We make automation equipment and sell it through dealers, who fit out small workshops, schools and showrooms. They are asking for a floor-mounted six-axis robot arm for light handling and welding, with a table tennis bat for demonstrations.

1. Carry 6 kg at 1.4 m reach, from the base's turning axis to the wrist centre. The load's centre may lie 100 mm ahead of the tool face and 80 mm to one side.
2. Turn at 120°/s or more on the three main axes and 330°/s on the three wrist axes.
3. Travel: base ±150°, forearm roll ±180°, wrist bend ±110°, or ±80° with the bat on.
4. If the control fails at full speed, base, shoulder and elbow must still be stopped at the ends of travel. A cheap part may be spoiled.
5. Return to a point within ±0.1 mm.
6. The wrist and the 400 mm behind its bend must pass a 190 mm square opening.
7. The bat's hitting face is at least 140 mm across. Dealers replace worn bats.
8. It bolts to our pedestals by four M16 on a 270 mm square. Tools fit ISO 9409-1-40-4-M6. Our cabinet has 200 V servo drives and a cable with a size 24B heavy-duty plug.
9. Body sealed to IP54.
10. It knows its position after a power cut, and while whatever keeps that memory is renewed.
11. Dealers change motors and belts with hand tools, and restore zero without measuring equipment.
12. At most 200 kg, lifted by one hoist.
13. 300 a year, at a works cost under €11,000 without the cabinet.
14. We mill, turn, weld and assemble. Suppliers offer sheet metal work, all kinds of casting, forging, extrusion, moulding, gear cutting, heat treatment, printing and coating.

**Design reasoning**

**What a level, stretched arm asks**

I put the shoulder 130 mm ahead of the base axis, with a 640 mm lower arm and a forearm of 635 mm, offset by 85. Reach is 130 + 640 + √(635² + 85²) = 1,411 mm.

With the wrist turned to its worst, the load's centre is then 1,465 mm from the shoulder, which makes 86 N m. My estimated link masses (34, 20, 11 and 3 kg) add about 395, so J2 must hold 480 N m. J3 holds about 125. At the wrist, 6 kg at √(166² + 80²) = 184 mm gives 10.8 N m on J4 and J5, plus 1 or 2 for the wrist itself. J6 sees 4.7. J1 carries no weight, but must swing about 60 kg m².

**Drives at the joints, not at the foot**

A parallel link would move J3's 12 kg of motor and reducer down to the shoulder. That saves 12 × 9.81 × 0.64 = 75 N m of J2's 480, but adds a rod, a crank and their bearings. A balancer also costs money and room. J2 can hold the whole load, so I use neither.

J1 to J3 get bought cycloidal reducers, J4 to J6 strain wave units. Each has its own output bearing, which saves us large bearing seats, and little backlash, which ±0.1 mm needs. Continuous torque is the lesser of the reducer's rating and motor × ratio × efficiency:

- J1: 7.2 × 124.5 × 0.8 = 717, limited by the reducer to 490 N m. It brings 60 kg m² to 140°/s in 0.3 s, before the rotor's inertia.
- J2: 7.2 × 121 × 0.8 = 697; I rate it 690 against 480.
- J3: 2.4 × 121 × 0.8 = 232; 230 against 125.
- J4: 1.27 × 62.5 × 0.7 = 55.6; I rate it 55 against about 12.
- J5: 0.32 × 80 × 0.7 = 17.9 against about 12.
- J6: limited by the reducer to 7 against 4.7.

The joints must hold the peaks too. Twelve M10 screws at 42 kN, friction 0.15 and a mean radius of 52.8 mm hold 3,990 N m at J2, where the peak is 1,960. Steel rings spread their heads' load on the aluminium. That peak puts 1,960 / 0.27 / 2 = 3.6 kN on each of two floor anchors. J2's buffers at their full 36 kN, 139 mm from the axis, bring 5,000 N m, or 9.3 kN.

**A wrist narrow enough for the opening**

A motor on the bend axis would stand 100 mm outside the fork's 54 mm half width; the opening allows 95 in all. Both wrist motors therefore lie across the fork, behind the wrist, and drive by toothed belts under flat covers. Overall width is 2 × (54 + 0.85 + 29) = 168 mm.

Nested shafts from the elbow would keep the motors off the forearm, but two 0.65 kg motors cost J3 only 6 N m. J6's belt turns a shaft on the bend axis, then mitre gears, then the reducer. With the gears ahead of the reducer, 0.1 mm of play at their 15 mm radius shrinks to 0.01 mm at 80 mm from the tool axis. J6's motor must follow whenever J5 moves.

**Wires through the turning axes**

An outside loop for J1's 340° needs π × 300 × 340/360 = 890 mm of moving slack round the drum. I choose a hollow reducer instead, with the motor beside the axis on a 29:111 gear pair. The wires rise loose through a fixed tube and twist over about 270 mm, or 630° a metre. J4 is hollow too, with its motor on a belt behind the elbow; its wires twist over about 405 mm. An inner sleeve, which turns with the forearm, keeps them off the fast input.

J2 and J3 are crossed by conduit loops, held at both ends. Plug pairs inside the lower arm split the harness, so that half of it can be replaced.

**Stopping a runaway**

J1's peak of 1,225 N m at 130 mm is 9.4 kN. A steel tongue, 16 × 30 mm and loaded 32.5 mm from its root, takes this at 240 MPa, under the 345 where S355 of this thickness yields. A crash brings ½ × 80 × 2.44² = 240 J, with the rotor counted. The tongue then bends at 30 × 16²/4 × 345 = 662 N m and absorbs that in 21°. One screw releases it. J2 and J3 get polyurethane buffers, which spring back.

**Castings at 300 a year**

Milled from solid, the lower arm starts as a 32 kg block. A die at, say, €40,000 adds €133 an arm in the first year. Sand casting needs only patterns, so the price aim settles it for the large links. They get draft, and about 3 mm of stock where they are machined.

The base is grey iron, where mass does no harm. The turret is ductile iron, because a crash pries the tongue's slot beside a grease room and grey iron hardly yields. Lower arm, elbow, hood and fork are A356 aluminium. The forearm is a turned aluminium tube, since a round link needs no pattern. Deep covers are milled, and flat sheet parts laser-cut.

**Sealing, memory and the bat**

Lip seals and O-rings hold the grease, and service covers have flat gaskets. The encoders are absolute. Two lithium cells feed their turn counters through diodes, so either cell can be changed while the other holds.

The bat is a 160 mm plywood disc with a tail 44 mm wide, and rubber on both faces. Two M4 screws clamp the tail between a fixed and a loose cheek on the tool flange. With the disc's centre 44 mm from the flange, the cheeks would leave only 89 mm of rubber along the centre line; at 96 mm they leave 141. A 2.7 g ball whose speed changes by 20 m/s in 1 ms brings 54 N there, 72 mm from the screws, or 3.9 N m. Over the 10 mm from the screws to the cheeks' edge that is about 200 N a screw, little for an M4.

**Assembly and service**

The J1 reducer goes into the turret, and the turret onto the base. J2's drive, the lower arm, the bench-built elbow, the forearm and the fork follow. The harness is laid before the wrist is filled. Pins through reamed holes set the zeros of J1 to J5; J6's pin needs a gauge plate on the tool flange, which isn't drawn yet. The wrist motors come out sideways on their plates, and slots tension the belts.

**Check against the brief**

1. Payload and reach: met on holding torque, at 1,411 mm. The moment ratings of the reducers' bearings are to be confirmed, J1's also under the J2 buffers' blow. For welding, an insulated torch mount and holds for its cable and wire feeder have still to be designed.
2. Speed: met, at 140, 160, 170, 450, 375 and 550°/s, all within the motors' top speeds. All six then run above their rated 2,000 or 3,000 rpm, so heating in hard duty is to be tested.
3. Travel: met, at ±170°, ±210° and ±130°. With the bat the controller limits J5 to ±95°. At 80° the blade stays 80 mm from the bend axis, and as far from the forearm's line behind it; the fork is about 49 mm half high.
4. Runaway: not met if the motors keep pushing, and to be tested with them cut off. J1's sum takes the drive as cut off; a failed control no longer holds the motor to 1,225 N m, and at the motor's own peak, three times its rated torque or 3 × 717 = 2,151 N m, the same sum bends the tongue to about 110°, and it has room for only 35°. J2's buffers face an estimated 275 J against 450, and J3's 45 against 70, again with the drives cut off; motors still pushing at 3 × 697 = 2,091 and 3 × 232 = 696 N m would add about 375 and 60 J, more than the buffers have left. Before any arm goes to a dealer, J1 needs a thicker tongue, J2 and J3 need buffers with more area, and the seats of all three stops must bear the higher forces. A 20 mm tongue would bend to 28°, but press on its slot and post with 32 kN instead of 20. J2's buffers must take 650 J, which asks for 1.45 times the area and brings 52 kN; J3's must take 105 J, with 1.5 times the area and 21 kN. How the slot, the tenons and the pins can bear that, in the room between the links, has still to be worked out, and the model has none of these changes yet. All three must then be tested with the motors pushing. J4 to J6 have software limits only.
5. Repeatability: to be tested.
6. Opening: met, 168 mm wide and about 98 high against 190.
7. Bat: met, with rubber 160 mm wide and 141 mm long on the centre line.
8. Interfaces: met in size, with 18 mm holes on the 270 mm square, four M6 on a 40 mm circle and a 24B housing. The cable's plug needs the same modular contacts as the arm's connector; whether ours has them is still to be confirmed.
9. IP54: to be tested. The glands rely on sealant round the wires.
10. Position memory: met; six encoders draw 6 × 0.06 = 0.36 mA, which one cell can give alone.
11. Service: to be tried on a first arm, once J6's gauge plate is drawn and made. The J4 belt runs round the harness, so the wrist wires must be drawn back to change it. The harnesses are wear parts.
12. Mass: estimated at 160 to 180 kg, to be weighed. The turret takes two M12 eyebolts, each rated at 240 kg up to 45° from upright, and the arm is lifted folded.
13. Cost: not costed; quotes and our own hours must be summed against the €11,000 before release. Sand castings, bought reducers with their own bearings, and the missing balancer serve it.

design.py (build123d, millimetres) builds the pieces and their assembly, and ends with product, the parts list, where each made piece names the folder of its shop programs. Its other words: bodies: what moves as one, the first standing still; joins: how the copies of a body hold; joints: a tree, each at 0 in the pose drawn; couples: gears, screws, belts and cables; order: each copy with the way it comes from, and how far; show: about six seconds of the product at work; stands: false if it is held, hung or bolted down; mounted: what a wall, door or bench holds; yearly: how many are made in a year; spec: the ratings, loads, sizes and flows of such a product; drives: what moves each axis; tools: tool points with their payload; harnesses: wires and cables with their ends, holds and runs, cut to length. Part 1 of 4:

FILE: design.py
"""Six-axis industrial arm, 6 kg at 1.4 m, with a table tennis bat on its flange.

Each link has a frame on its own axis. The arm reaches toward -x; the lower arm hangs on the near side, -y.
A seat is a plane on a machined face, with z out of the metal. What is mounted there is drawn on that plane.
"""
import functools
import math
from typing import NamedTuple

from build123d import *


class Bolts(NamedTuple):
    """Socket screws on a joint face: the heads bear at grip above it, the threads lie below it."""
    d: float
    length: float
    grip: float
    points: tuple

    @property
    def thread_depth(self):
        return math.ceil(self.length - self.grip + 2 * PITCH[self.d])

    @property
    def drill_depth(self):
        return self.thread_depth + 2 * PITCH[self.d]


class Servo(NamedTuple):
    """An AC servo: flange on z = 0, shaft downward. ends: where the stator, the brake and the encoder end."""
    square: float
    pilot: tuple
    shaft: tuple
    ends: tuple
    encoder_d: float
    bolts: Bolts
    sockets: tuple  # the mouths of the power and the encoder socket
    outs: tuple     # the ways their plugs come out
    socket: tuple   # a socket's width, height and length
    flutes: tuple = ()  # where they lie across the stator's sides
    band: float = 0     # how far the brake stands out from the stator


class Reducer(NamedTuple):
    """A reducer with its own output bearing: the case's flange stands on z = 0, and the output faces up. Pairs are (d, z)."""
    pilot: tuple
    flange: tuple
    body: tuple
    output: tuple
    bore: float
    case_bolts: Bolts
    output_bolts: Bolts


class Stop(NamedTuple):
    """A hard stop: a wedge with a buffer on each flank, in line with the path of what strikes it. A tenon takes the blow in shear."""
    radius: float  # of that path
    angle: float
    lead: float    # the angle from the wedge's middle to the striker's face, or the pin's centre, as it touches
    reach: float   # from there back to the flank
    flank: tuple   # width, height, height of the buffer's axis
    tenon: tuple
    block_bolts: Bolts
    buffer_bolts: Bolts

    @property
    def middle(self):
        """Of a flank: how far to the side, and how far out from the axis."""
        (out, side), (back, further) = polar(self.radius, self.lead), polar(self.reach, self.lead)
        return side - back, out + further

    @property
    def buffer_seats(self):
        c, s = polar(1, self.lead)
        return [Plane((way * self.middle[0], 0, self.flank[2]), (s, way * c, 0), (way * c, -s, 0)) for way in (1, -1)]

    @property
    def plan(self):
        half = self.flank[0] / 2
        corners = [self.buffer_seats[0].from_local_coords(p) for p in ((-half, 0, 0), (half, 0, 0), (half, 0, -self.buffer_bolts.drill_depth))]
        return both_ends([(p.X, p.Y, 1) for p in corners])


def polar(r, angle):
    return r * math.cos(math.radians(angle)), r * math.sin(math.radians(angle))


def ring(d, count, start=0):
    return tuple(polar(d / 2, start + 360 * k / count) for k in range(count))


def grid(us, vs):
    return tuple((u, v) for u in us for v in vs)


def oblong(u0, u1, v0, v1, r=0):
    return [(u0, v0, r), (u1, v0, r), (u1, v1, r), (u0, v1, r)]


def centred(length, width, r=0):
    return oblong(-length / 2, length / 2, -width / 2, width / 2, r)


def both_sides(half):
    return [*half, *((u, -v, r) for u, v, r in half[::-1])]


def both_ends(half):
    return [*half, *((-u, v, r) for u, v, r in half[::-1])]


def top(z, x=0, y=0):
    return Plane((x, y, z), (1, 0, 0), (0, 0, 1))


def under(z, x=0, y=0):
    return Plane((x, y, z), (1, 0, 0), (0, 0, -1))


def near(y, x=0, z=0):
    return Plane((x, y, z), (1, 0, 0), (0, -1, 0))


def far(y, x=0, z=0):
    return Plane((x, y, z), (-1, 0, 0), (0, 1, 0))


def rear(x, y=0, z=0):
    return Plane((x, y, z), (0, 1, 0), (1, 0, 0))


def front(x, y=0, z=0):
    return Plane((x, y, z), (0, -1, 0), (-1, 0, 0))


def on(plane, u=0, v=0, w=0, turn=0, flip=False):
    """A plane shifted and turned within another; flip turns it over about its own x."""
    return Plane(plane.location * Location((u, v, w), (0, 0, turn)) * Location((0, 0, 0), (180 * flip, 0, 0)))


# ---------------------------------------------------------------- standards
PITCH = {3: 0.5, 4: 0.7, 5: 0.8, 6: 1, 8: 1.25, 10: 1.5, 12: 1.75}
TAP_DRILL = {3: 2.5, 4: 3.3, 5: 4.2, 6: 5, 8: 6.8, 10: 8.5, 12: 10.2}
CLEARANCE = {3: 3.4, 4: 4.5, 5: 5.5, 6: 6.6, 8: 9, 10: 11, 12: 13.5}
COUNTERBORE = {3: 6.5, 4: 8, 5: 10, 6: 11, 8: 14, 10: 18}
HEAD = {3: 5.5, 4: 7, 5: 8.5, 6: 10, 8: 13, 10: 16, 12: 18}  # ISO 4762
HEX_KEY = {3: 2.5, 4: 3, 5: 4, 6: 5, 8: 6, 10: 8, 12: 10}
FIT = 0.04      # comes off every pilot and slip-fitted shaft
TENON_FIT = 0.1  # off a milled tenon or spigot
END_GAP = 0.5   # under a tenon or spigot, so that its shoulder bears
PRESS = 0.01    # on a bearing's journal; its outer ring slides into an H7 seat
LEAD_IN = 0.5   # chamfer on seats, pilots and shaft ends
RAMP, RAMP_ANGLE = 2, 30  # the lead-in of a bore that an O-ring enters
DRILL_POINT = 0.3  # of a 118 degree drill, in diameters
DRAFT = 1.5
STOCK = 3       # on a casting's machined faces
GASKET, GASKET_SET = 1, 0.85  # as cut, and as squeezed
# DIN 6885 keys, by shaft: width, height over it, depth in the hub, distance from a motor's flange. All 8 shafts take the small servos' 3 key, and the thin 45 tubes a 4.
KEY_L, SHORT_KEY_L = 18, 8
KEYS = {6: (2, 0.8, 1, 0), 8: (3, 1.2, 1.4, 10), 14: (5, 2, 2.3, 10), 19: (6, 2.5, 2.8, 7), 22: (6, 2.5, 2.8, 7), 45: (4, 1.5, 1.8, 0)}
PLUG_D, PLUG_LENGTH = 8, 8  # grease plugs
PLUG = Bolts(PLUG_D, PLUG_LENGTH, 0, ((0, 0),))

# ---------------------------------------------------------------- axes
SHOULDER_X, SHOULDER_Z = -130, 450
ARM_LENGTH = 640
ELBOW_OFFSET = 85
FOREARM_LENGTH = 635
FLANGE_DROP = 66
SWING, LEAN, WRIST_BEND, BAT_TURN = -90, 39, 51, -26
J1_TRAVEL, J2_TRAVEL, J3_TRAVEL = (-170, 170), (-85, 155), (-110, 70)  # J2 forward from upright, J3 folding from square
OVERRUN = 2  # from there to the hard stops

# Mastering: at an axis's zero a gauge pin passes through a reamed hole in one link into one in the next. J6's pin stands in a gauge plate on the tool flange.
ZERO_D = {"J1": 8, "J2": 8, "J3": 6, "J4": 4, "J5": 6, "J6": 4}
ZERO_DEPTH, J1_ZERO_R, J2_ZERO_R, J3_ZERO, J4_ZERO_Z, J5_ZERO_R, J6_ZERO = 6, 128, 124, (106, 240), 5, 65, (40.5, -45)

# ---------------------------------------------------------------- bought drives
SERVO_130 = Servo(130, (110, 5), (22, 40), (100, 138, 198), 80, Bolts(8, 20, 12, ring(145, 4, 45)), ((12, 81, 75), (6, 54, 168)), ((-1, 0, 0),) * 2, (30, 32, 30))
SERVO_80 = Servo(80, (70, 3), (19, 30), (85, 120, 150), 72, Bolts(5, 16, 8, ring(90, 4, 45)), ((0, 52, 42), (-12, 46, 134)), ((0, 0, 1), (1, 0, 0)), (22, 24, 14))
SERVO_60 = Servo(60, (50, 3), (14, 30), (78, 110, 136), 56, Bolts(4, 20, 8, ring(70, 4, 45)), ((0, 41, 30), (0, 39, 114)), ((-1, 0, 0), (0, 0, -1)), (20, 22, 18), (-9, 0, 9), 3)
SERVO_40 = Servo(40, (30, 2.5), (8, 25), (52, 80, 100), 38, Bolts(4, 10, 5, ring(46, 4, 45)), ((0, 24.5, 18), (0, 24.5, 36)), ((-1, 0, 0),) * 2, (13, 9, 10))
FLUTE = (3, 4)  # a groove's section, half of it in the metal
CYCLO_50C = Reducer((182, -10), (222, 24), (182, 40), (160, 49), 68, Bolts(10, 40, 24, ring(203, 8)), Bolts(10, 35, 18, ring(124, 9)))
CYCLO_80E = Reducer((190, -18), (222, 20), (190, 39), (160, 52), 40, Bolts(8, 35, 20, ring(206, 16)),
                    Bolts(10, 60, 43, tuple(polar(r, a + b) for a in (30, 150, 270) for r, b in ((57, -20), (57, 0), (57, 20), (40, 0)))))
CYCLO_40E = Reducer((160, -14), (190, 20), (160, 30), (135, 46), 36, Bolts(8, 35, 20, ring(175, 16)),
                    Bolts(12, 65, 46, tuple(polar(46, a + b) for a in (0, 180) for b in (-34, 0, 34))))
WAVE_32 = Reducer((122, -8), (142, 26), (120, 28), (115, 44), 36, Bolts(5, 35, 26, ring(132, 12)), Bolts(5, 20, 10, ring(100, 8, 22.5)))
WAVE_17 = Reducer((48, -12), (79, -7), (63, 14), (38, 18), 0, Bolts(4, 16, 7, ring(71, 6, 30)), Bolts(4, 16, 8, ring(26, 6)))
WAVE_14 = Reducer((38, -10), (73, 7), (56, 20), (31, 23), 6, Bolts(4, 16, 7, ring(65, 6)), Bolts(3, 10, 4.5, ring(18, 8)))
CRANK_MODULE, PINION_TEETH, CRANK_TEETH, RING_PINS = 1, 18, 54, 40  # 1 + 40 x 54 / 18 = 121
CRANK_RADIUS = CRANK_MODULE * (PINION_TEETH + CRANK_TEETH) / 2
CRANK_SUNK, CRANK_FACE, PINION_FACE = 4, 10, 14
J2_CRANKS, J3_CRANKS = (90, 210, 330), (90, 270)
CRANK_SHAFT = [(8, -54), (8, -46), (13, -46), (13, -26), (8, -26), (8, -5)]
CYCLO_DISCS = (100, -8, 0)  # the rim of the discs between cranks and pins: bore, from z, to z
J1_INPUT = [(108, -26, -16), (57.96, -30, -26), (67.92, -26, 30), (74, 0, 8)]  # steps (d, from z, to z) of each reducer's fast side
J4_INPUT = [(44.98, -21, 38), (78, 4, 18)]
J5_INPUT = [(7.98, -25, 0), (30, -8, 2)]
J6_INPUT, J6_CUP = [(14, -15, 0), (25, -6, 3)], (25.08, -11, 10)
J6_END_BOLT = Bolts(3, 8, 2 + END_GAP, ((0, 0),))  # its washer draws the wave generator against the spindle's shoulder
J1_END_BOLT, END_THREAD, SET_SCREW_L = Bolts(6, 16, 3, ((0, 0),)), 16, 5
SEAL_W, O_RING_CORD, O_RING_GROOVE, O_RING_Z = 8, 2, (1.55, 2.8), -5
MOTOR_RING_CORD, MOTOR_RING_SEAT = 1.5, (1.15, 2.1)  # a face seal round a motor's pilot: depth and width of its recess
FACE_GROOVE_W = 2  # for the same cord in a flat joint
BACKLASH = 0.08
MITRE_MODULE, MITRE_TEETH, MITRE_FACE, MITRE_BACK, MITRE_HUB, MITRE_SCREW = 1.5, 20, 6, 28, 20, 23

# ---------------------------------------------------------------- base
FOOT, FOOT_T, FOOT_R = 320, 18, 18
FOOT_DATUM = (120, 159.5, 11)  # where the gate is milled off: length, distance from J1, height
DRUM_R, DRUM_H, DRUM_WALL = 150, 210, 9
ANCHORS, ANCHOR_D, ANCHOR_SPOT = grid((-135, 135), (-135, 135)), 18, (34, 2)  # for M16
FOOT_DOWELS, FOOT_DOWEL_D = grid((-149, 149), (-104, 104)), 8
WELL_PLUGS, FIXTURE_D = PLUG._replace(points=ring(196, 4, 45)), 8  # the first fixture holes, plugged afterwards
BOX_W, BOX_Y, BOX_H = 200, 173, 185
BOX_WINDOW = oblong(-76, 76, 28, 150, 10)
DECK_Z, WELL_R, WELL_Z, DECK_HOLE = 168, 116, 192, 92  # the deck and the well that the J1 reducer stands in
J1_FOOT_SEAT, J1_FOOT_BORE = top(WELL_Z), [(CYCLO_50C.output[0], 6)]
CARRIER_DOWEL, CARRIER_DOWEL_AT, CARRIER_DOWEL_DEPTH = (8, 16), (-56, 0), 11  # lets the carrier down only with its outlet over the drain
# J1's grease comes down through a crank bore of the carrier, and leaves by a passage through the deck
DRAIN_R, DRAIN_ANGLE, DRAIN_Z, DRAIN_D, DRAIN_RING = 68, 20, 176, 8, 12
DRAIN_AT, DRAIN_MOUTH, DRAIN_PLUG = polar(DRAIN_R, DRAIN_ANGLE), 146, (10, 1, 8)  # the plug's thread, pitch and length
DRAIN_SEAT = Plane(Rot(0, 0, DRAIN_ANGLE) * rear(DRAIN_MOUTH, 0, DRAIN_Z).location)
DRAIN_TOP, CARRIER_DOWEL_SEAT = (on(J1_FOOT_SEAT, *at, -J1_FOOT_BORE[0][1]) for at in (DRAIN_AT, CARRIER_DOWEL_AT))
DRAIN_BORE = [(DRAIN_PLUG[0], DRAIN_PLUG[2] + 3), (DRAIN_PLUG[0] - DRAIN_PLUG[1], DRAIN_MOUTH - DRAIN_R + DRAIN_D)]
# the J1 stop: a steel tee, let into a slot across the rim; its post tapers, so that the dog meets it flat
J1_STOP_R, J1_STOP_FOOT, J1_STOP_RISE = 130, (26, 72, 17), 13
J1_STOP_SEAT, J1_STOP_BOLTS = top(DRUM_H - J1_STOP_FOOT[2], J1_STOP_R, 0), Bolts(10, 25, 7, grid((0,), (-24, 24)))
J1_STOP_SLOT, J1_STOP_ROOT = centred(60, J1_STOP_FOOT[1], 10.5), 1
# The floor plate lies sunk in the foot, on a gasket under a cast lip, and closes the base's room
FLOOR_LIP_R, FLOOR_LIP_Z, FLOOR_RECESS, FLOOR_PLATE_D, FLOOR_PLATE_T = 127, 22, (282, 8), 280, 2
FLOOR_SEAT, FLOOR_BOLTS = under(FLOOR_RECESS[1]), Bolts(4, 10, FLOOR_PLATE_T + GASKET_SET, ring(268, 12, 15))

# connector panel and battery tray
PANEL_SEAT, PANEL, PANEL_T = far(BOX_Y), oblong(-94, 94, 10, 168, 6), 4
PANEL_BOLTS = Bolts(5, 12, PANEL_T + GASKET_SET, grid((-85, 85), (20, 158)))
CONNECTOR_Z, CONNECTOR_CUTOUT, CONNECTOR_TAIL = 84, (112, 35), 10  # heavy-duty bulkhead housing, size 24B
CONNECTOR_BOLTS = Bolts(4, 8, 4, grid((-65, 65), (-16, 16)))
TRAY_T, TRAY_W, TRAY_DEPTH, TRAY_LIP, TRAY_Z = 4, 144, 104, 28, 60
TRAY_BOLTS = Bolts(4, 8, PANEL_T, grid((-50, 50), (TRAY_Z - 19,)))
TRAY_CLAMP_V = 88
CELL_D, CELL_L, CELLS = 14.5, 50, ((-58, 50), (-42, 50))
CELL_PLATE, CELL_PLATE_T, CELL_SLOT = oblong(-67, -33, 12, 88, 4), 5, 8
CELL_PLATE_Z, CELL_PAD_T, CELL_SPACER_D = 15, 2, 7
CELL_Z = CELL_PLATE_Z - math.sqrt(CELL_D ** 2 - CELL_SLOT ** 2) / 2  # the cells sit in the plate's slots, and press into the pad
CELL_BOLTS = Bolts(4, 25, CELL_PLATE_Z + CELL_PLATE_T, ((-50, 19), (-50, 81)))
BOARD, BOARD_T, BOARD_AT, STANDOFF_H = (34, 62), 1.6, (53, 62), 6
BOARD_BOLTS = Bolts(3, 5, BOARD_T, grid((-13, 13), (-27, 27)))

# Holds of the harness. Each conduit ends in a fitting with a strain relief, which grips the wires too.
# Where a gland grips it, the bundle is filled with sealant under a shrink sleeve
CONDUIT_D, TRUNK_D, ARM_BUNDLE_D, WRIST_BUNDLE_D, SLEEVED = 23, 14, 11, 7, 1  # the last: what a sleeve adds
GLAND_THREAD, GLAND_H, GLAND_SHANK, CONDUIT_SOCKET = (32, 1.5), 30, 8, 19
TRUNK_CLAMP, CLAMP_LENGTH = (TRUNK_D, 42, 33), 30  # DIN 3015-1 group 2: bore, width, height
TRUNK_CLAMP_BOLTS = Bolts(6, 30, 19, grid((-13, 13), (0,)))
# A length of aluminium angle carries the fitting on the turret and on the elbow; the bundle is tied to its foot before it branches
ANGLE_LEG, ANGLE_T, ANGLE_L, ANGLE_GLAND_SEAT = 50, 8, 46, near(0, 0, 27)
ANGLE_BOLTS, ANGLE_TIE_V = Bolts(6, 16, ANGLE_T, grid((-15, 15), (18,))), 43
ANGLE_TIE_HOLES, TIE_HOLE_D = grid((-8, 8), (ANGLE_TIE_V,)), 5

# earth screws with toothed washers, on seats that are masked for painting; a ring terminal lies under each inner one
EARTH_BOLT, EARTH_SPOT_D = Bolts(4, 6, 1, ((0, 0),)), 42
PANEL_EARTH, BASE_EARTH = under(0, -50, 130), under(DECK_Z, 0, 100)
SITE_EARTH, SITE_EARTH_BOLT, SITE_EARTH_SPOT = top(BOX_H - 2, 75, 155), Bolts(6, 10, 0, ((0, 0),)), (18, 2)

# ---------------------------------------------------------------- turret
NECK_R, NECK_Z, RIM_R, RIM_Z, CROWN_R, CROWN_Z, DECK_TOP = 111, 235, 117, (266, 284), 101, 305, 300
LEDGE, LEDGE_Z = both_sides([(52, 100, 0), (146, 57, 8)]), (278, 300)
TURRET_FIXTURE = ((J1_ZERO_R, 0), (-128, 46), (-128, 80))  # the first is J1's zero hole
LIFTING_LUG = oblong(-176, -118, 535, 588, 8)
EYE_SEATS, EYE_BOLT, EYE_SPOT = [top(584, -157, -34), top(297, 128, 42)], Bolts(12, 20.5, 0, ((0, 0),)), (32, 5)  # for two DIN 580 eyebolts: it is lifted folded, with J2 20 degrees forward
WALL_Y, DISC_R = -68, 114
STOP_LUG = oblong(-60, -29, 292, 356, 8)  # under the J2 buffer block
WALL = [(-166, 268, 8), (-42, 268, 0), (-42, 450, 0), (-236, 450, 0), (-232, 410, 0)]
GUSSET_Y, GUSSET_T, WALL_BEVEL = 100, 14, 18
WALL_POCKET, WALL_POCKET_DEPTH = oblong(-150, -82, 310, 333, 10), 54
J1_MODULE, J1_PINION_TEETH, J1_WHEEL_TEETH, J1_MOTOR_ANGLE = 1.5, 29, 111, 67.5
J1_MOTOR_AT = polar(J1_MODULE * (J1_PINION_TEETH + J1_WHEEL_TEETH) / 2, J1_MOTOR_ANGLE)
J1_MOTOR_TURN = -6  # keeps its screws clear of the grease room
MOTOR_DECK = (-90, 116, 26, 165)  # x and y of the machined deck
J1_SEAT, J1_BORE = under(NECK_Z), [(CYCLO_50C.pilot[0], 12), (176, 45), (85, 55.5), (78, 56.5), (62, 61.5), (54, 72)]
J1_MOTOR_SEAT, J1_MOTOR_BORE = on(top(DECK_TOP), *J1_MOTOR_AT, turn=J1_MOTOR_TURN), [(SERVO_130.pilot[0], 6), (54, 54)]
J2_SEAT, J2_BORE = near(WALL_Y, SHOULDER_X, SHOULDER_Z), [(CYCLO_80E.pilot[0], 20)]
J2_ROOM = (172, 40, SERVO_130.pilot[0] - 2 * STOCK)  # the grease room's diameter and depth, and the motor's bore as cast
J2_MOTOR_SEAT, J2_MOTOR_BORE = far(0, SHOULDER_X, SHOULDER_Z), [(SERVO_130.pilot[0], 30)]
SUMP_X, SUMP_Y = -60, 158
TURRET_PLUGS = [(top(DECK_TOP, -52, 48), 24), (on(J2_MOTOR_SEAT, 0, 76), 32), (on(J2_MOTOR_SEAT, 0, -76), 32)]  # J1's grease inlet, J2's vent and inlet
RIM_PAD = near(-120, 0, sum(RIM_Z) / 2)
DOG_SEAT, DOG_T, DOG_W, DOG_TONGUE = far(121, 0, 267), 30, 40, 16
DOG_SLOT = oblong(-DOG_W / 2, DOG_W / 2, -45, 15, 5.5)
DOG = both_ends([(DOG_TONGUE / 2, -55, 1), (DOG_TONGUE / 2, -17, 5.5), ((DOG_W - TENON_FIT) / 2, -17, 1), ((DOG_W - TENON_FIT) / 2, DOG_SLOT[2][1] - END_GAP, 6)])
DOG_BOLTS = Bolts(8, 45, DOG_T, ((0, 0),))
HOOD = [(-10, 307, 0), (96, 307, 0), (96, 334, 6), (122, 346, 8), (122, 398, 30), (90, 456, 16), (-10, 456, 0)]
HOOD_ROOM = [(-35, 275, 0), (91, 275, 0), (91, 337, 9), (117, 349, 5), (117, 397, 25), (87, 451, 11), (-35, 451, 0)]
HOOD_Y, HOOD_WALL, HOOD_SEAT = (-56, 20), 5, top(DECK_TOP)
HOOD_FOOT_X, HOOD_SOLE_X, HOOD_FOOT_Y = (-7, 70), 33, -76
HOOD_BOLTS = Bolts(5, 25, 17, ((41, -66), (62, -66)))
HOOD_NOTCH, HOOD_NOTCH_DEPTH = oblong(-30, 28, 445, 461, 8), 38  # lets the harness out
# The riser caps the J1 tube on a gasket, encloses the twisting wires, and holds them on the axis in a gland
RISER_SEAT, RISER_D, RISER_H, RISER_BORE = on(top(DECK_TOP), turn=-35), 40, 79, [(J1_BORE[-1][0], 5), (34, 69)]
RISER_FOOT, RISER_FOOT_T = [(67, 0, 9), (0, 38, 33), (-67, 0, 9), (0, -38, 33)], 14
RISER_BOLTS, RISER_FACE, RISER_SPOT = Bolts(6, 25, RISER_FOOT_T + GASKET_SET, ring(98, 2)), (88, 24), (38, 7)
BRACKET_SEAT, BRACKET_T, BRACKET = on(top(DECK_TOP), -34, 128, turn=90), 6, (44, 50, 132)  # width, foot, height
TIE_HOLES = ((-15, 122), (8, 86), (8, 98))
BRACKET_BOLTS, BRACKET_ANGLE_SEAT = Bolts(6, 16, BRACKET_T, grid((-12, 12), (38,))), on(far(BRACKET_T, 16, 50), turn=-90)

# J1 inside, (r, z, chamfer)
WHEEL_Z, WHEEL_FACE = 261, 14
WHEEL_R = J1_MODULE * (J1_WHEEL_TEETH + 2) / 2
WHEEL_OUT = [(WHEEL_R, 0, 0.5), (WHEEL_R, WHEEL_FACE, 0.5), (35, WHEEL_FACE), (35, 19), ((65 + PRESS) / 2, 19), ((65 + PRESS) / 2, 28, 0.5)]
WHEEL_IN = [(29, 0, 0.5), (29, 28, 0.5)]
WHEEL_BOLTS, WHEEL_HOLES = Bolts(5, 16, 8.5, ring(96, 6)), ring(130, 6, 30)  # the holes let grease through
J1_PINION_R, J1_PINION_FACE, J1_PINION_L = J1_MODULE * (J1_PINION_TEETH + 2) / 2, 18, 35
J1_PINION_PROUD = 1  # beyond the shaft's end, so that the washer clamps it against the shoulder
J1_PINION_OUT = [(J1_PINION_R, 0, 0.5), (J1_PINION_R, J1_PINION_FACE, 0.5), (18, J1_PINION_FACE), (18, J1_PINION_L, 0.5)]
J1_PINION_IN = [(11, 0, 0.5), (11, J1_PINION_L, 0.5)]
# The cable tube's skirt reaches down into the base, and keeps the twisting wires along the axis as far as its flared mouth
CABLE_TUBE_FLANGE_R, CABLE_TUBE_SKIRT = 42, 75
CABLE_TUBE_OUT = [(27, -CABLE_TUBE_SKIRT, 0.5), (27, -5), (CABLE_TUBE_FLANGE_R, -5, 0.5), (CABLE_TUBE_FLANGE_R, 0), (33.98, 0), (33.98, 9, 0.5), (25, 9), (25, 118, 1)]
CABLE_TUBE_RING_Z = 4.5
CABLE_TUBE_IN = [(26, -CABLE_TUBE_SKIRT), (24, 2 - CABLE_TUBE_SKIRT), (22.5, 5 - CABLE_TUBE_SKIRT), (21.5, 11 - CABLE_TUBE_SKIRT), (21.5, -8), (21, -5), (21, 118, 2)]
CABLE_TUBE_BOLTS = Bolts(3, 10, 5, ring(77, 4, 45))

# ---------------------------------------------------------------- lower arm
ARM_SIDE = [(96, -96, 96), (96, 112, 250), (64, 240, 350), (64, 492, 150), (86, 578, 200), (86, ARM_LENGTH + 86, 86)]
ARM_INNER, ARM_PARTING, ARM_OUTER, ARM_EDGE_R = -110, -120, -185, 18
ARM_PANEL_W, ARM_PANEL, ARM_PANEL_DEPTH = 84, (148, 192, 454, 490), 19  # where its ramps begin and end
ARM_PAD, ARM_PAD_DEPTH = [(-72, -72, 72), (72, -72, 72), (72, 40, 200), (64, 132, 34), (-64, 132, 34), (-72, 40, 200)], 7
ARM_ROOM = [(-44, 92, 24), (44, 92, 24), (44, 165, 30), (54, 200, 30), (54, 560, 24), (-51, 560, 24), (-51, 200, 30), (-44, 165, 30)]
ARM_BOSSES, ARM_BOSS_H = [oblong(-60, 60, 80, 172, 8), oblong(-21, 33, 500, 580, 8)], 22  # inside, under the J2 striker and the J3 buffer block
ARM_ROOM_Y = (-120, -159)
ARM_WINDOW, DUCT_ROOM = oblong(-30, 30, 224, 455, 20), oblong(-30, 30, 200, 455, 20)
ARM_SEAT, ARM_EARTH = far(ARM_INNER), far(ARM_INNER, 0, 212)
ARM_HUBS = [(0, CYCLO_80E, 10, 136), (ARM_LENGTH, CYCLO_40E, 14, 116)]  # z, reducer, depth of its pilot, recess for the screw heads
EDGE_BUFFERS = [front(-x, y, z) for x, y, z in ((68, -160, 215), (63, -124, 478), (72, -124, 535))]  # spot faces on the front edge
CAP_BORE, HUB_WEB_Y = [(52, 12)], -140
HUB_HOLES, HUB_RECESS = ring(31, 3), (20, 21)  # grease passages that are the fixture holes too, and the room for screw heads
ARM_GATE = (ARM_SIDE[0][0] - 0.6, 0, 80, 25)  # where the gate is milled off: x, from z to z, depth
WASHER_RING_T = 5  # steel under the output screws' heads
CAP_OUT = [(26.045, -10, 1), (26.045, 0), (30, 0), (30, 15, 1.5)]
CAP_IN = [(22, -10, 0.5), (22, 2), (0, 2)]
CAP_PORT, CAP_PORT_D = top(11), 13  # the grease outlet, on the reducer's far side from the inlet; its plug lies flush
DUCT, DUCT_H, DUCT_ROOM_H = oblong(-44, 44, 190, 470, 24), 34, 18  # harness cover
DUCT_BOLTS = Bolts(4, 35, 28, grid((-37, 37), (225, 330, 435)))
INLINE_Z, GLAND_SPAN = 350, 150  # the lower gland and its conduit pass behind the hood with J2's buffer fully squeezed
GLANDS, GLAND_WELL = grid((0,), (INLINE_Z - GLAND_SPAN / 2, INLINE_Z + GLAND_SPAN / 2)), (44, DUCT_H - GLAND_SHANK)
# The plug pairs lie on both faces of a tray, tied down at both ends. It hangs from the harness cover, and comes out with it
PLUG_TRAY, PLUG_TRAY_T, PLUG_TRAY_SEAT = centred(56, 92, 6), 3, under(DUCT_ROOM_H, 0, INLINE_Z)
PLUG_X, PLUG_TIE_V, PLUG_TIE_D = 15, 38, 4
PLUG_TIE_HOLES = grid([way * PLUG_X + side for way in (-1, 1) for side in (-6, 6)], (-PLUG_TIE_V, PLUG_TIE_V))
PLUG_TRAY_BOLTS = Bolts(4, 10, PLUG_TRAY_T, grid((0,), (-PLUG_TIE_V, PLUG_TIE_V)))
TRAY_POST, TRAY_POST_STUDS = (7, 35), PLUG_TRAY_BOLTS._replace(length=8, grip=0)  # across flats, height

# Stops of J2 and J3. J2's block is on the turret and its striker on the arm; J3's block is on the arm and its pins on the elbow.
# Squeezed to half their length, the buffers take 450 J at 36 kN and 70 J at 14 kN; at full speed and reach, links, drive and weight bring 275 and 45 J.
J2_BUFFER, J3_BUFFER, J3_PIN, J3_SPIGOT = (50, 30, 50), (25, 20), (38, 30), (18, 8)
J2_STOP = Stop(139, 300, 32, J2_BUFFER[2], (52, 39, 23), (28, 40, 10), Bolts(10, 55, 28, grid((0,), (-9, 11))), Bolts(6, 16, 6, grid((-14, 14), (0,))))
J3_STOP = Stop(118, 273, 30, J3_BUFFER[1] + J3_PIN[0] / 2, (28, 27, 14), (34, 18, 6), Bolts(8, 40, 18, grid((-8, 8), (0,))), Bolts(6, 6, 0, ((0, 0),)))
J2_BLOCK_SEAT = on(on(J2_SEAT, turn=J2_STOP.angle - 90), 0, J2_STOP.middle[1])
J3_BLOCK_SEAT = on(on(far(ARM_INNER, 0, ARM_LENGTH), turn=90 - J3_STOP.angle), 0, J3_STOP.middle[1])
J2_BLOCK_ROOM, J2_BLOCK_ROOM_H = both_ends([(58, -6, 10), (58, 26, 10), (36, 32, 10)]), 36  # milled out of the crown
# The striker fills what J2's travel and the buffers leave of the circle. Its two cheeks lie on radii
STRIKER_HALF = 180 - (J2_TRAVEL[1] - J2_TRAVEL[0]) / 2 - OVERRUN - J2_STOP.lead
STRIKER_TURN = 270 - J2_STOP.angle + sum(J2_TRAVEL) / 2
STRIKER_SEAT, STRIKER_H, STRIKER_FLOOR = on(ARM_SEAT, turn=STRIKER_TURN), 36, 14
STRIKER_R = [J2_STOP.radius + way * J2_BUFFER[0] / 2 for way in (-1, 1)]
STRIKER = [*both_ends([*((*polar(r, 90 - STRIKER_HALF), 1) for r in STRIKER_R), (38, STRIKER_R[1], 10)]), (0, STRIKER_R[0] / math.cos(math.radians(STRIKER_HALF)), 108)]
STRIKER_ROOM = both_ends([(34, 97, 9), (73, 177, 9)])
STRIKER_TENON, STRIKER_TENON_V, STRIKER_BOLTS = (60, 28, 10), 146, Bolts(10, 35, STRIKER_FLOOR, grid((-41, 41), (137,)))
STRIKER_WINDOW = [polar(J2_ZERO_R, 90 - STRIKER_TURN)], ZERO_D["J2"] + 1  # for the gauge pin
# A pin's shoulder bears on the casting with 52 MPa from its screw, and 105 under the buffer's full blow
J3_PINS = Bolts(10, 45, 17, tuple(polar(J3_STOP.radius, J3_STOP.angle - end - math.copysign(J3_STOP.lead + OVERRUN, end)) for end in J3_TRAVEL[::-1]))
J3_PIN_OUT = [((J3_SPIGOT[0] - FIT) / 2, -J3_SPIGOT[1], LEAD_IN), ((J3_SPIGOT[0] - FIT) / 2, 0), (J3_PIN[0] / 2, 0, 0.3), (J3_PIN[0] / 2, J3_PIN[1], 1)]
J3_PIN_IN = [(d / 2, z) for d, zs in ((CLEARANCE[J3_PINS.d], (-J3_SPIGOT[1], J3_PINS.grip)), (HEAD[J3_PINS.d] + 1, (J3_PINS.grip, J3_PIN[1]))) for z in zs]
J3_PIN_SOCKET = [(J3_SPIGOT[0], J3_SPIGOT[1] + END_GAP)]
BUFFER, BUFFER_STUD = (16, 8), Bolts(4, 5, 0, ((0, 0),))  # the small ones on the front edge
ARM_ZEROS = {"J2": far(ARM_INNER, 0, J2_ZERO_R), "J3": on(far(ARM_INNER, *polar(*J3_ZERO)), 0, ARM_LENGTH)}

# ---------------------------------------------------------------- elbow
ELBOW_X, ELBOW_HALF, ELBOW_CHAMFER = (-143, -28), 80, 46
ELBOW_PARTING, ELBOW_SIDE, ELBOW_BOSS_R = -30, -78, 98
TAIL_X, TAIL_HALF, TAIL_FAR, TAIL_FLOOR = 12, 72, 46, 49
ELBOW_WEB = [(-30, 0, 0), (84, 0, 0), (100, 84, 14), (26, 138, 10), (-30, 138, 0)]
ELBOW_RIBS = [(ELBOW_X, 87, 105, -84), (ELBOW_X, 146, 165, -50), ((-40, TAIL_X), 142, 156, -46)]  # along the near side, the top of its chamfer and on over the tail: x, from z, to z, out to y
J3_SEAT, J3_BORE, J3_ROOM = near(ELBOW_SIDE), [(CYCLO_40E.pilot[0], 16)], (124, 23, SERVO_80.pilot[0] - 2 * STOCK)
ELBOW_FIXTURE = ring(175, 8)[5:] + ring(175, 8)[:1]  # case screw holes that are drilled through
J3_MOTOR_SEAT, J3_MOTOR_BORE = on(far(ELBOW_PARTING), turn=90), [(SERVO_80.pilot[0], 27)]
ELBOW_PLUG = (far(ELBOW_PARTING, *polar(55, 290)), 28)  # J3's grease inlet
J3_PIN_SEATS, J3_PIN_SPOT_D = [on(J3_SEAT, u, v) for u, v in J3_PINS.points], J3_PIN[0] + 8
J3_PIN_LUG_R = J3_PIN[0] / 2 + 2
J3_ZERO_LUG = oblong(85, J3_ZERO[0] + 10, -11, 11, 10)
NOSE_SEAT, J4_BORE = front(ELBOW_X[0], 0, ELBOW_OFFSET), [(143, 63), (WAVE_32.pilot[0], 72)]
J4_SEAT = on(NOSE_SEAT, w=-J4_BORE[0][1])
TAIL_SEAT, TAIL_BORE = rear(TAIL_X, 0, ELBOW_OFFSET), (58, 14)
TAIL_CUTS = [(ELBOW_PARTING, 31), (-45, 38)]  # y and z where the tail's face ends; the step leaves wall round a J3 motor screw
NOSE_T, NOSE_SPIGOT, NOSE_BORE = 10, 3, [(100, 8), (88, 14)]
NOSE_BOLTS = Bolts(4, 12, 5, (*(polar(78.5, a) for a in (22.5, 67.5, 112.5, 157.5)), (-64, -64), (64, -64)))

# belts: HTD 5M, 9 wide
BELT_PITCH, BELT_W, BELT_T, PITCH_LINE, GROOVE_D, GROOVE_DEPTH = 5, 9, 1.6, 0.57, 3.4, 2.2
PULLEY_FACE, PULLEY_FLANGE = 10.5, 1.5
J4_PULLEYS, WRIST_PULLEY = ((40, 45), (32, 14)), (20, 8)  # teeth, bore
J4_CENTRES, J4_BELT_ANGLE, J4_PULLEY_Z = 125, 20, 15
BELT_SEAT, BELT_PLATE_T, BELT_PLATE_HOLE = on(TAIL_SEAT, turn=J4_BELT_ANGLE), 8, 54
BELT_CASE = [(-43, -43, 43), (J4_CENTRES + 43, -43, 20), (J4_CENTRES + 43, 43, 20), (-43, 43, 43)]
BELT_PLATE = [BELT_CASE[0], (133, -43, 8), (113, -99, 6), (143, -110, 6), (J4_CENTRES + 43, -36, 20), *BELT_CASE[2:]]
BELT_ROOM = [(-36, -36, 36), (J4_CENTRES + 36, -36, 13), (J4_CENTRES + 36, 36, 13), (-36, 36, 36)]
BELT_COVER_H, BELT_ROOM_H, BELT_COVER_BORE, BELT_COVER_SPOT = 31, 24, [(42, 5), (35, 8)], (10, 3)
BELT_PLATE_BOLTS = Bolts(4, 12, 3.5, ring(73, 4, 45 - J4_BELT_ANGLE))
BELT_COVER_BOLTS = Bolts(3, 35, BELT_COVER_H - BELT_COVER_SPOT[1] + GASKET_SET, ((-39.5, 0), (J4_CENTRES + 39.5, 0), *grid((45, 125), (-39.5, 39.5))))
BELT_DOWELS, BELT_DOWEL_D, BELT_DOWEL_DEPTH = (polar(39.5, 160), (25, 39.5)), 4, 6  # centre the plate, the cover and its seal on J4
# In the plate and the cover, the second dowel stands in a slot that points at the first
BELT_DOWEL_SLOT = centred(4.6, BELT_DOWEL_D + FIT, (BELT_DOWEL_D + FIT) / 2)
BELT_DOWEL_SLOT_SEAT = Plane(BELT_DOWELS[1], Vector(BELT_DOWELS[0]) - Vector(BELT_DOWELS[1]), (0, 0, -1))
ELBOW_ANGLE_SEAT = on(top(BELT_PLATE_T), 155, -88, turn=90 - J4_BELT_ANGLE)
# The tail cap closes the sleeve's mouth
TAIL_CAP_SEAT, TAIL_CAP_H, TAIL_CAP_ROOM_H = on(top(BELT_COVER_H), turn=-35), 43, 39
TAIL_CAP, TAIL_CAP_ROOM = both_sides([(-31, 31, 31), (36, 31, 8)]), both_sides([(-21, 21, 21), (36 - GLAND_SHANK, 21, 8)])
TAIL_CAP_BOLTS = Bolts(4, 50, TAIL_CAP_H + GASKET_SET, grid((4,), (-26.5, 26.5)))
TAIL_GLAND, TAIL_GLAND_SEAT = (20, 1.5), rear(TAIL_CAP[1][0], 0, 28)
SLOT_TRAVEL = 4  # of a motor, to tension its belt
NUT_PLATE, MOTOR_PLATE_T = oblong(-31, 31, -31, 31, 8), 4
DRIVE_TUBE_Z = 10  # behind the J4 seat
DRIVE_TUBE_OUT = [(28, 0, 0.5), (28, 15, 0.5), (24, 15), (24, 75), ((45 + PRESS) / 2, 75), ((45 + PRESS) / 2, 84), (22.48, 85), (22.48, 109, 0.5)]
DRIVE_TUBE_IN = [(22.5, 0, 0.5), (22.5, 11.2), (18, 11.2), (18, 109, 0.5)]
DRIVE_TUBE_SLOT, DRIVE_TUBE_KEY_Z = 11, 103  # the open slot that slides over the wave generator's key, and the middle of the pulley's key

# ---------------------------------------------------------------- forearm
TUBE_D, TUBE_L = 85, 239
TUBE_SPIGOT_D, TUBE_SWELL = 80, 0.08  # the sleeve ring, pressed in, widens the thin spigot by this much
TUBE_SPIGOT_R = (TUBE_SPIGOT_D - FIT - TUBE_SWELL) / 2
TUBE_OUT = [(TUBE_SPIGOT_R, -3, 0.5), (TUBE_SPIGOT_R, 0), (56, 0, 0.5), (56, 10, 0.5), (TUBE_D / 2, 10), (TUBE_D / 2, TUBE_L, 1), (20.98, TUBE_L), (20.98, TUBE_L + 4, 0.5)]
TUBE_IN = [(37, -3, 0.5), (37, 3), (34, 3), (34, TUBE_L - 40), (24, TUBE_L - 30), (16, TUBE_L - 30), (16, TUBE_L + 4, 0.5)]
SLEEVE_D, SLEEVE_WALL, SLEEVE_L = 32, 1.5, 205  # ground; keeps the harness off the fast J4 input
# The sleeve is pressed against the shoulder in the ring's long hub; the forearm's screws clamp the ring against the J4 output
SLEEVE_RING_OUT = [(37.045, 0, 0.5), (37.045, 6, 0.5), (23, 6), (23, 33, 0.5)]
SLEEVE_RING_IN = [(15.97, 0, 0.5), (15.97, 30), (13, 30), (13, 33, 1.5)]
GROMMET_L, SLEEVE_BUSH = 10, (24, 4, 8)  # the bush's bore, lip and shank
FORK_END = FOREARM_LENGTH + J4_SEAT.origin.X - WAVE_32.output[1] - TUBE_L
J4_ZERO_SEATS = far(ELBOW_HALF, J4_SEAT.origin.X - WAVE_32.output[1] - J4_ZERO_Z, ELBOW_OFFSET), front(-TUBE_OUT[2][0], 0, J4_ZERO_Z)  # in the elbow and in the tube's flange
FORK_HALF, FORK_H, FORK_CROWN, EAR_R, EAR_GAP, CROTCH_X = 54, 44, 48, 46, 40, 112
FORK_TAPER = 212  # from here it rounds off toward the tube
FORK_RIB = oblong(122, 256, -23, -18, 2)  # along its top and its underside
FORK_WALL, FORK_WALL_STOCK = 10, 2.5  # of its end, which is faced inside too
FORK_ROOM = (120, FORK_END - FORK_WALL - FORK_WALL_STOCK, 48, 33)  # from x to x, half width, half height
FORK_MOUTH = centred(63, 72, 22)  # runs through to the end wall
FORK_SEAT, FORK_BORE = rear(FORK_END), [(42, FORK_WALL + STOCK)]
# The fork's screws bear on a steel ring, which spreads their 14 kN each to under 100 MPa on the machined seat
FORK_RING_SEAT, FORK_RING_FACE, FORK_RING = front(FORK_END - FORK_WALL), (71, 6), (69, 38, 60)  # the ring's diameter, bore, and width over its flats
FORK_BOLTS = Bolts(6, 30, FORK_WALL + WASHER_RING_T, ring(55, 6, 30))
DOWEL_D, DOWEL_L, FORK_DOWEL = 6, 12, (33, 0)
CROTCH_SEAT, CROTCH_PLATE, CROTCH_T = front(CROTCH_X), centred(75, 88, 5), 4
CROTCH_BOLTS = Bolts(4, 12, CROTCH_T + GASKET_SET, grid((-31, 31), (-38, 38)))
J5_SIDE, J6_SIDE = on(far(FORK_HALF), turn=180), near(-FORK_HALF)  # on both, u runs back along the forearm
J5_BORE, J5_BEARING_BORE = [(WAVE_17.body[0], 15)], [(65, 7 + END_GAP), (WAVE_17.body[0], 15)]  # bored in line, from the near side
J5_CENTRES, J6_CENTRES, WRIST_PULLEY_Z = 155, 205, 13
MOTOR_WINDOW, MOTOR_PLATE = oblong(-24, 24, -23, 32, 6), oblong(-38, 38, -23, 23, 5)
MOTOR_PLATE_BOLTS = Bolts(4, 10, MOTOR_PLATE_T, grid((-30, 30), (-12, 12)))
COVER_H, COVER_ROOM_H, COVER_CHAMFER, SCALLOP_R = 29, 26, 6, 6.5
J6_COVER = both_sides([(-37, 37, 37), (16, 37, 60), (44, 43, 60), (220, 43, 60), (266, 33, 8)])
J6_COVER_ROOM = both_sides([(-28, 28, 28), (246, 28, 7)])
J6_COVER_RAMP = (244, 16)  # where its rear end starts to slope, and how far it drops
J5_COVER = both_sides([(-45, 45, 45), (70, 45, 100), (115, 43, 100), (222, 43, 26)])
J5_COVER_ROOM, J5_COVER_BORE = both_sides([(-28, 28, 28), (197, 28, 7)]), [(81, 14)]
J6_COVER_BOLTS = Bolts(4, 20, 12 + GASKET_SET, grid((56, 130, 206), (-37.5, 37.5)))
J5_COVER_BOLTS = Bolts(4, 20, 12 + GASKET_SET, grid((45, 112, 188), (-37.5, 37.5)))

# ---------------------------------------------------------------- wrist
WRIST_HALF, WRIST_CORNER, WRIST_Z = 38, 12, (-29, 82)
J6_SEAT, GEAR_ROOM = under(WRIST_Z[0]), [(WAVE_14.pilot[0], 61)]
WRIST_CAP_SEAT, SPINDLE_BORE, WRIST_CAP_T = top(WRIST_Z[1]), [(22, 40), (19, 51)], 8
WRIST_CAP_BOLTS, WRIST_CAP_RECESS = Bolts(4, 10, 3.5, grid((-22, 22), (-22, 22))), [(19, 2)]
TRUNNION_SEAT, TRUNNION_BORE = near(-WRIST_HALF), [(35, 66)]
J5_OUTPUT_SEAT, J5_OUTPUT_BORE = far(WRIST_HALF), [(WAVE_17.output[0], 2)]
WRIST_PLUG = (rear(WRIST_HALF, 0, MITRE_SCREW), 22)  # the key reaches the mitre gear's set screw through it
WRIST_RINGS = [(WRIST_CAP_SEAT, 33), (J5_OUTPUT_SEAT.offset(-J5_OUTPUT_BORE[0][1]), 33), (J6_SEAT, 44)]  # O-rings that close the gear room: face and bore
WRIST_ZEROS = {"J5": far(WRIST_HALF, 0, J5_ZERO_R), "J6": on(J6_SEAT, *polar(*J6_ZERO))}
TRUNNION_OUT = [(17.48, -8, 0.5), (17.48, 0), (27, 0, 0.5), (27, 9, 0.3), ((50 + PRESS) / 2, 9), ((50 + PRESS) / 2, 18, 0.5)]
TRUNNION_IN = [(9.5, -8), (9.5, -5), (11, -5), (11, 18, 0.5)]
TRUNNION_BOLTS, TRUNNION_RING_Z = Bolts(3, 30, 21, ring(42, 4)), -4.5
# The retainer is centred on the trunnion, clamps the J5 bearing's inner ring, and carries the cross shaft's lip seal
RETAINER_T, CROSS_SEAL = 3, (10, 19, 7)
RETAINER_OUT = [(27, -2, 0.3), (27, RETAINER_T, 0.5), (13, RETAINER_T), (13, 9.5, 0.5)]
RETAINER_IN = [(25.025, -2, 0.3), (25.025, 0), (CROSS_SEAL[1] / 2, 0, 0.5), (CROSS_SEAL[1] / 2, 8), (6, 8), (6, 9.5, 0.3)]
JOURNAL = (10 + PRESS) / 2
CROSS_SHAFT = [(3.99, 12, 0.5), (3.99, MITRE_BACK), (JOURNAL, MITRE_BACK, 0.3), (JOURNAL, 39), (6, 39), (6, 49.9), (JOURNAL, 49.9), (JOURNAL, 67, 0.5), (3.99, 67), (3.99, 79, 0.5)]
CROSS_SHAFT_KEYS = [(8, MITRE_SCREW), (8, 73)]  # shaft size, and the key's middle
SPINDLE = [(2.99, -31.5, 0.3), (2.99, -14), (3.99, -14, 0.2), (3.99, MITRE_BACK), (JOURNAL, MITRE_BACK, 0.3), (JOURNAL, 48), (6, 48), (6, 75.9), (JOURNAL, 75.9), (JOURNAL, 82.5, 0.5)]
SPINDLE_KEYS, SPINDLE_END = [(8, MITRE_SCREW), (WAVE_14.bore, -19)], under(SPINDLE[0][1])

# tool flange: ISO 9409-1-40-4-M6, its face on z = 0; 6.5 of the recess is free above the screw heads
FLANGE_OUT = [(24.99, -16, 0.5), (24.99, 0, 0.5)]
FLANGE_IN = [(15.5, -16, 0.3), (15.5, -14), (4, -14), (4, -9.5), (12.5, -9.5), (12.5, 0, 0.5)]
FLANGE_BOLTS, FLANGE_DOWEL = Bolts(6, 16, 8, ring(40, 4, 45)), (0, 20)
HOLDER_R, HOLDER_T, HOLDER_SPIGOT, CHEEK = 28, 8, (24.96, 5), (44, 16, 34)  # width, span and end of the fixed cheek with the loose one
BAT_R, BAT_CENTRE, BLADE_T, RUBBER_T = 80, 96, 6, 2  # the cheeks leave 141 of rubber along the centre line
BLADE_BOLTS = Bolts(4, 16, 11, grid((-12, 12), (24,)))


# ================================================================ features
CUT, KEEP = Mode.SUBTRACT, Mode.INTERSECT

def outline(corners):
    """A face through corners (u, v, radius)."""
    marks = []
    for k, (u, v, r) in enumerate(corners):
        here = Vector(u, v)
        back, ahead = ((Vector(*corners[j % len(corners)][:2]) - here).normalized() for j in (k - 1, k + 1))
        half = math.radians(back.get_angle(ahead)) / 2
        marks.append([here + back * (r / math.tan(half)), here + (back + ahead).normalized() * (r / math.sin(half) - r), here + ahead * (r / math.tan(half))] if r else [here])
    for k in range(len(marks) - 1, -1, -1):  # two corners that meet are one arc
        if len(marks[k]) == len(marks[k - 1]) == 3 and (marks[k][0] - marks[k - 1][2]).length < 1e-6:
            marks[k - 1] = [marks[k - 1][0], marks[k][0], marks[k][2]]
            del marks[k]
    edges = []
    for this, following in zip(marks, marks[1:] + marks[:1]):
        if len(this) == 3:
            edges.append(Edge.make_three_point_arc(*this))
        if (following[0] - this[-1]).length > 1e-6:
            edges.append(Edge.make_line(this[-1], following[0]))
    face = Face(Wire(edges))
    return face if face.normal_at().Z > 0 else outline(corners[::-1])


def disc(r, u=0, v=0):
    return Face(Wire.make_circle(r, top(0, u, v)))


def octagon(half, corner, r=0):
    a, b = half, half - corner
    return [(u, v, r) for u, v in ((a, -b), (a, b), (b, a), (-b, a), (-a, b), (-a, -b), (-b, -a), (b, -a))]


def prism(shape, plane, length, mode=Mode.ADD):
    """Extrudes a face, or a list of corners, from a plane."""
    face = outline(shape) if isinstance(shape, list) else shape
    return extrude(plane.location * face, amount=abs(length), dir=plane.z_dir * math.copysign(1, length), mode=mode)


def drafted_block(shape, plane, length, edge_r=0, angle=DRAFT):
    """An extrusion with a pattern's draft, and a radius round its far end."""
    face = outline(shape) if isinstance(shape, list) else shape
    with BuildPart() as lump:
        extrude(face, amount=abs(length))
        draft(lump.faces().filter_by(Plane.XY, reverse=True), Plane.XY, angle)
        if edge_r:
            fillet(lump.faces().sort_by(Axis.Z)[-1].edges(), edge_r)
    return plane.location * (lump.part if length > 0 else lump.part.mirror(Plane.XY))


def drafted(shape, plane, length, edge_r=0, mode=Mode.ADD, angle=DRAFT):
    return add(drafted_block(shape, plane, length, edge_r, angle), mode=mode)


def chamfered(outer, inner=None):
    """A turned piece's outer and inner line as points (r, z), both from its lower end up, with their chamfers."""
    inner = inner or [(0, outer[0][1])]
    if inner[-1][1] != outer[-1][1]:
        inner = [*inner, (0, outer[-1][1])]
    loop, lines = [*outer, *inner[::-1]], ([], [])
    for k, (r, z, *c) in enumerate(loop):
        ways = [(Vector(*loop[j % len(loop)][:2]) - Vector(r, z)).normalized() for j in (k - 1, k + 1)]
        lines[k >= len(outer)].extend([(r + c[0] * w.X, z + c[0] * w.Y) for w in ways] if c else [(r, z)])
    return lines[0], lines[1][::-1]


def spun(corners, plane=Plane.XY, mode=Mode.ADD):
    """Revolves corners (r, z, radius) about a plane's z."""
    return revolve(plane.location * Plane.XZ.location * outline(corners), Axis(plane.origin, plane.z_dir), mode=mode)


def turned(outer, inner=None, plane=Plane.XY, mode=Mode.ADD):
    outer, inner = chamfered(outer, inner)
    return spun([(r, z, 0) for r, z in outer + inner[::-1]], plane, mode)


def tube(d, bore, z0, z1, mode=Mode.ADD):
    return spun(oblong(bore / 2, d / 2, z0, z1), mode=mode)


def bored(plane, steps, ramp=False, seats=()):
    """A stepped bore (d, depth) under a seat, with a lead-in, or a ramp for an O-ring. The deeper steps in seats have a lead-in too."""
    line = [(0, 0)]
    for k, ((d, depth), start) in enumerate(zip(steps, [0, *(s[1] for s in steps)])):
        wide, deep = (RAMP * math.tan(math.radians(RAMP_ANGLE)), RAMP) if ramp and not k else (LEAD_IN, LEAD_IN)
        line += [(d / 2 + wide, -start), (d / 2, -start - deep)] if k in (0, *seats) else [(d / 2, -start)]
        line.append((d / 2, -depth))
    spun([(*p, 0) for p in [*line, (0, -steps[-1][1])]], plane, CUT)


def drilled(plane, points, d, depth):
    with Locations(plane), Locations(*points):
        Cylinder(d / 2, depth, align=(Align.CENTER, Align.CENTER, Align.MAX), mode=CUT)


def tapped(plane, bolts, through=0):
    """The threads of a screw pattern: blind, or through a wall of that thickness."""
    drilled(plane, bolts.points, bolts.d, through or bolts.thread_depth)
    if not through:
        drilled(plane, bolts.points, TAP_DRILL[bolts.d], bolts.drill_depth)


def cleared(plane, bolts, sunk=0):
    """The clearance holes of a screw pattern, with counterbores of that depth."""
    drilled(plane.offset(bolts.grip), bolts.points, CLEARANCE[bolts.d], bolts.grip)
    if sunk:
        drilled(plane.offset(bolts.grip + sunk), bolts.points, COUNTERBORE[bolts.d], sunk)


def slotted(plane, points, width, depth):
    with BuildSketch(plane) as slots:
        with Locations(*points):
            SlotCenterToCenter(SLOT_TRAVEL, width)
    extrude(slots.sketch, amount=-depth, mode=CUT)


def grease_port(plane, depth):
    drilled(plane, PLUG.points, PLUG.d, PLUG.thread_depth)
    drilled(plane, PLUG.points, TAP_DRILL[PLUG.d], depth)


def motor_ring_seat(size):
    return size.pilot[0] + 2 * MOTOR_RING_SEAT[1], MOTOR_RING_SEAT[0]


def motor_mount(plane, bore, size):
    bored(plane, [motor_ring_seat(size), *bore])
    tapped(plane, size.bolts)


def ring_groove(d, z):
    """For an O-ring in a bore of that size: the groove's diameter, from z, to z."""
    return d - 2 * O_RING_GROOVE[0], z - O_RING_GROOVE[1] / 2, z + O_RING_GROOVE[1] / 2


def face_groove(plane, bore):
    """For an O-ring of that bore in a flat joint."""
    r = (bore + MOTOR_RING_CORD) / 2
    spun(oblong(r - FACE_GROOVE_W / 2, r + FACE_GROOVE_W / 2, -MOTOR_RING_SEAT[0], 0), plane, CUT)


def spot_faced(plane, d, depth):
    drilled(plane.offset(depth), [(0, 0)], d, depth)


def zero_hole(plane, axis, depth=ZERO_DEPTH):
    drilled(plane, [(0, 0)], ZERO_D[axis], depth)


def key_outline(shaft_d):
    width = KEYS[shaft_d][0]
    return centred(width, SHORT_KEY_L, width / 2)


def short_key(shaft_d, z, mode=Mode.ADD):
    """A round-ended key on the +x side of a shaft, or its seat."""
    width, proud, _, _ = KEYS[shaft_d]
    prism(key_outline(shaft_d), rear(shaft_d / 2 + proud, 0, z), -width, mode)


def faced(plane, shape=None, height=12):
    """Takes a casting's stock off a seat."""
    prism(shape or oblong(-900, 900, -900, 900), plane, height, CUT)


def tenon_outline(size):
    return centred(size[0] - TENON_FIT, size[1] - TENON_FIT, 6.5)


def tenon(plane, size):
    with BuildPart() as block:
        prism(tenon_outline(size), Plane.XY, -size[2])
        chamfer(block.faces().sort_by(Axis.Z)[0].edges(), LEAD_IN)
    add(plane.location * block.part)


def mortise_sizes(size):
    """A tenon's pocket: outline and depth."""
    return centred(*size[:2], 6), size[2] + END_GAP


def mortise(plane, size):
    corners, depth = mortise_sizes(size)
    prism(corners, plane, -depth, CUT)


def flat_gasket(shape, window, bolts):
    with BuildPart() as gasket:
        prism(shape, Plane.XY, GASKET)
        prism(window, Plane.XY, GASKET, CUT)
        cleared(Plane.XY, bolts)
    return gasket.part


def hexagon(across):
    return [(*p, 0) for p in ring(across / math.cos(math.pi / 6), 6)]


def tooth_half_angle(module, teeth, r):
    """Half the angle that a 20 degree involute tooth fills at a radius."""
    pitch_r, pressure = module * teeth / 2, math.radians(20)
    at = math.acos(min(pitch_r * math.cos(pressure) / r, 1))
    return math.degrees((math.pi * module / 2 - BACKLASH) / (2 * pitch_r) + math.tan(pressure) - pressure - math.tan(at) + at)


def gear_teeth(module, teeth, z0, z1):
    """Cuts the gaps of a spur gear; a tooth stands on +x."""
    radii = [module * (teeth / 2 + h) for h in (-1.25, -0.55, -0.25, 0.1, 0.55, 1.3)]
    gaps = []
    for k in range(teeth):
        a, b = ([Vector(*polar(r, (k + j) * 360 / teeth + way * tooth_half_angle(module, teeth, r)), z0) for r in radii] for j, way in ((0, 1), (1, -1)))
        gaps.append(Face(Wire([Edge.make_line(b[0], a[0]), Edge.make_line(a[0], a[1]), Edge.make_spline(a[1:]), Edge.make_line(a[-1], b[-1]),
                               Edge.make_spline(b[:0:-1]), Edge.make_line(b[1], b[0])])))
    extrude(gaps, amount=z1 - z0, dir=(0, 0, 1), mode=CUT)


def angle_section(foot, height, t):
    """A bent angle with its heel at the origin and an inside radius of one thickness."""
    return [(0, 0, 2 * t), (foot, 0, 0), (foot, t, 0), (t, t, t), (t, height, 0), (0, height, 0)]


SLOPE = math.tan(math.radians(DRAFT))


# ================================================================ base
@functools.cache
def base_skin():
    """As moulded, parted under the foot."""
    crest = DRUM_H + STOCK
    with BuildPart() as skin:
        drafted(oblong(-FOOT / 2, FOOT / 2, -FOOT / 2, FOOT / 2, FOOT_R), top(-STOCK), FOOT_T + STOCK, 3)
        spun([(0, 1, 0), (DRUM_R + 7, 1, 0), (DRUM_R + 6.6, FOOT_T + 1, 0), (DRUM_R - 0.5, FOOT_T + 9, 10), (DRUM_R - SLOPE * (crest - FOOT_T), crest, 6),
              (WELL_R + 1, crest, 2), (WELL_R, WELL_Z + 2, 4), (0, WELL_Z + 2, 0)])
        drafted(oblong(-BOX_W / 2 - 3, BOX_W / 2 + 3, 60, BOX_Y + 6, 8), top(-STOCK), BOX_H + STOCK, 5, angle=1.1)
    return skin.part


@functools.cache
def base_core():
    """The room in the drum and the connector box."""
    inside = DRUM_R - DRUM_WALL
    with BuildPart() as core:
        spun([(0, -STOCK, 0), (FLOOR_LIP_R, -STOCK, 0), (FLOOR_LIP_R, FLOOR_LIP_Z, 3), (inside - SLOPE * FLOOR_LIP_Z, FLOOR_LIP_Z, 4),
              (inside - SLOPE * DECK_Z, DECK_Z - 2, 14), (DECK_HOLE / 2, DECK_Z - 2, 4), (DECK_HOLE / 2, WELL_Z + 4, 0), (0, WELL_Z + 4, 0)])
        prism(BOX_WINDOW, far(60), BOX_Y - 52)
        prism(oblong(-BOX_W / 2 + 12, BOX_W / 2 - 12, FLOOR_LIP_Z, DECK_Z - 4, 10), far(60), BOX_Y - 76)
    return core.part
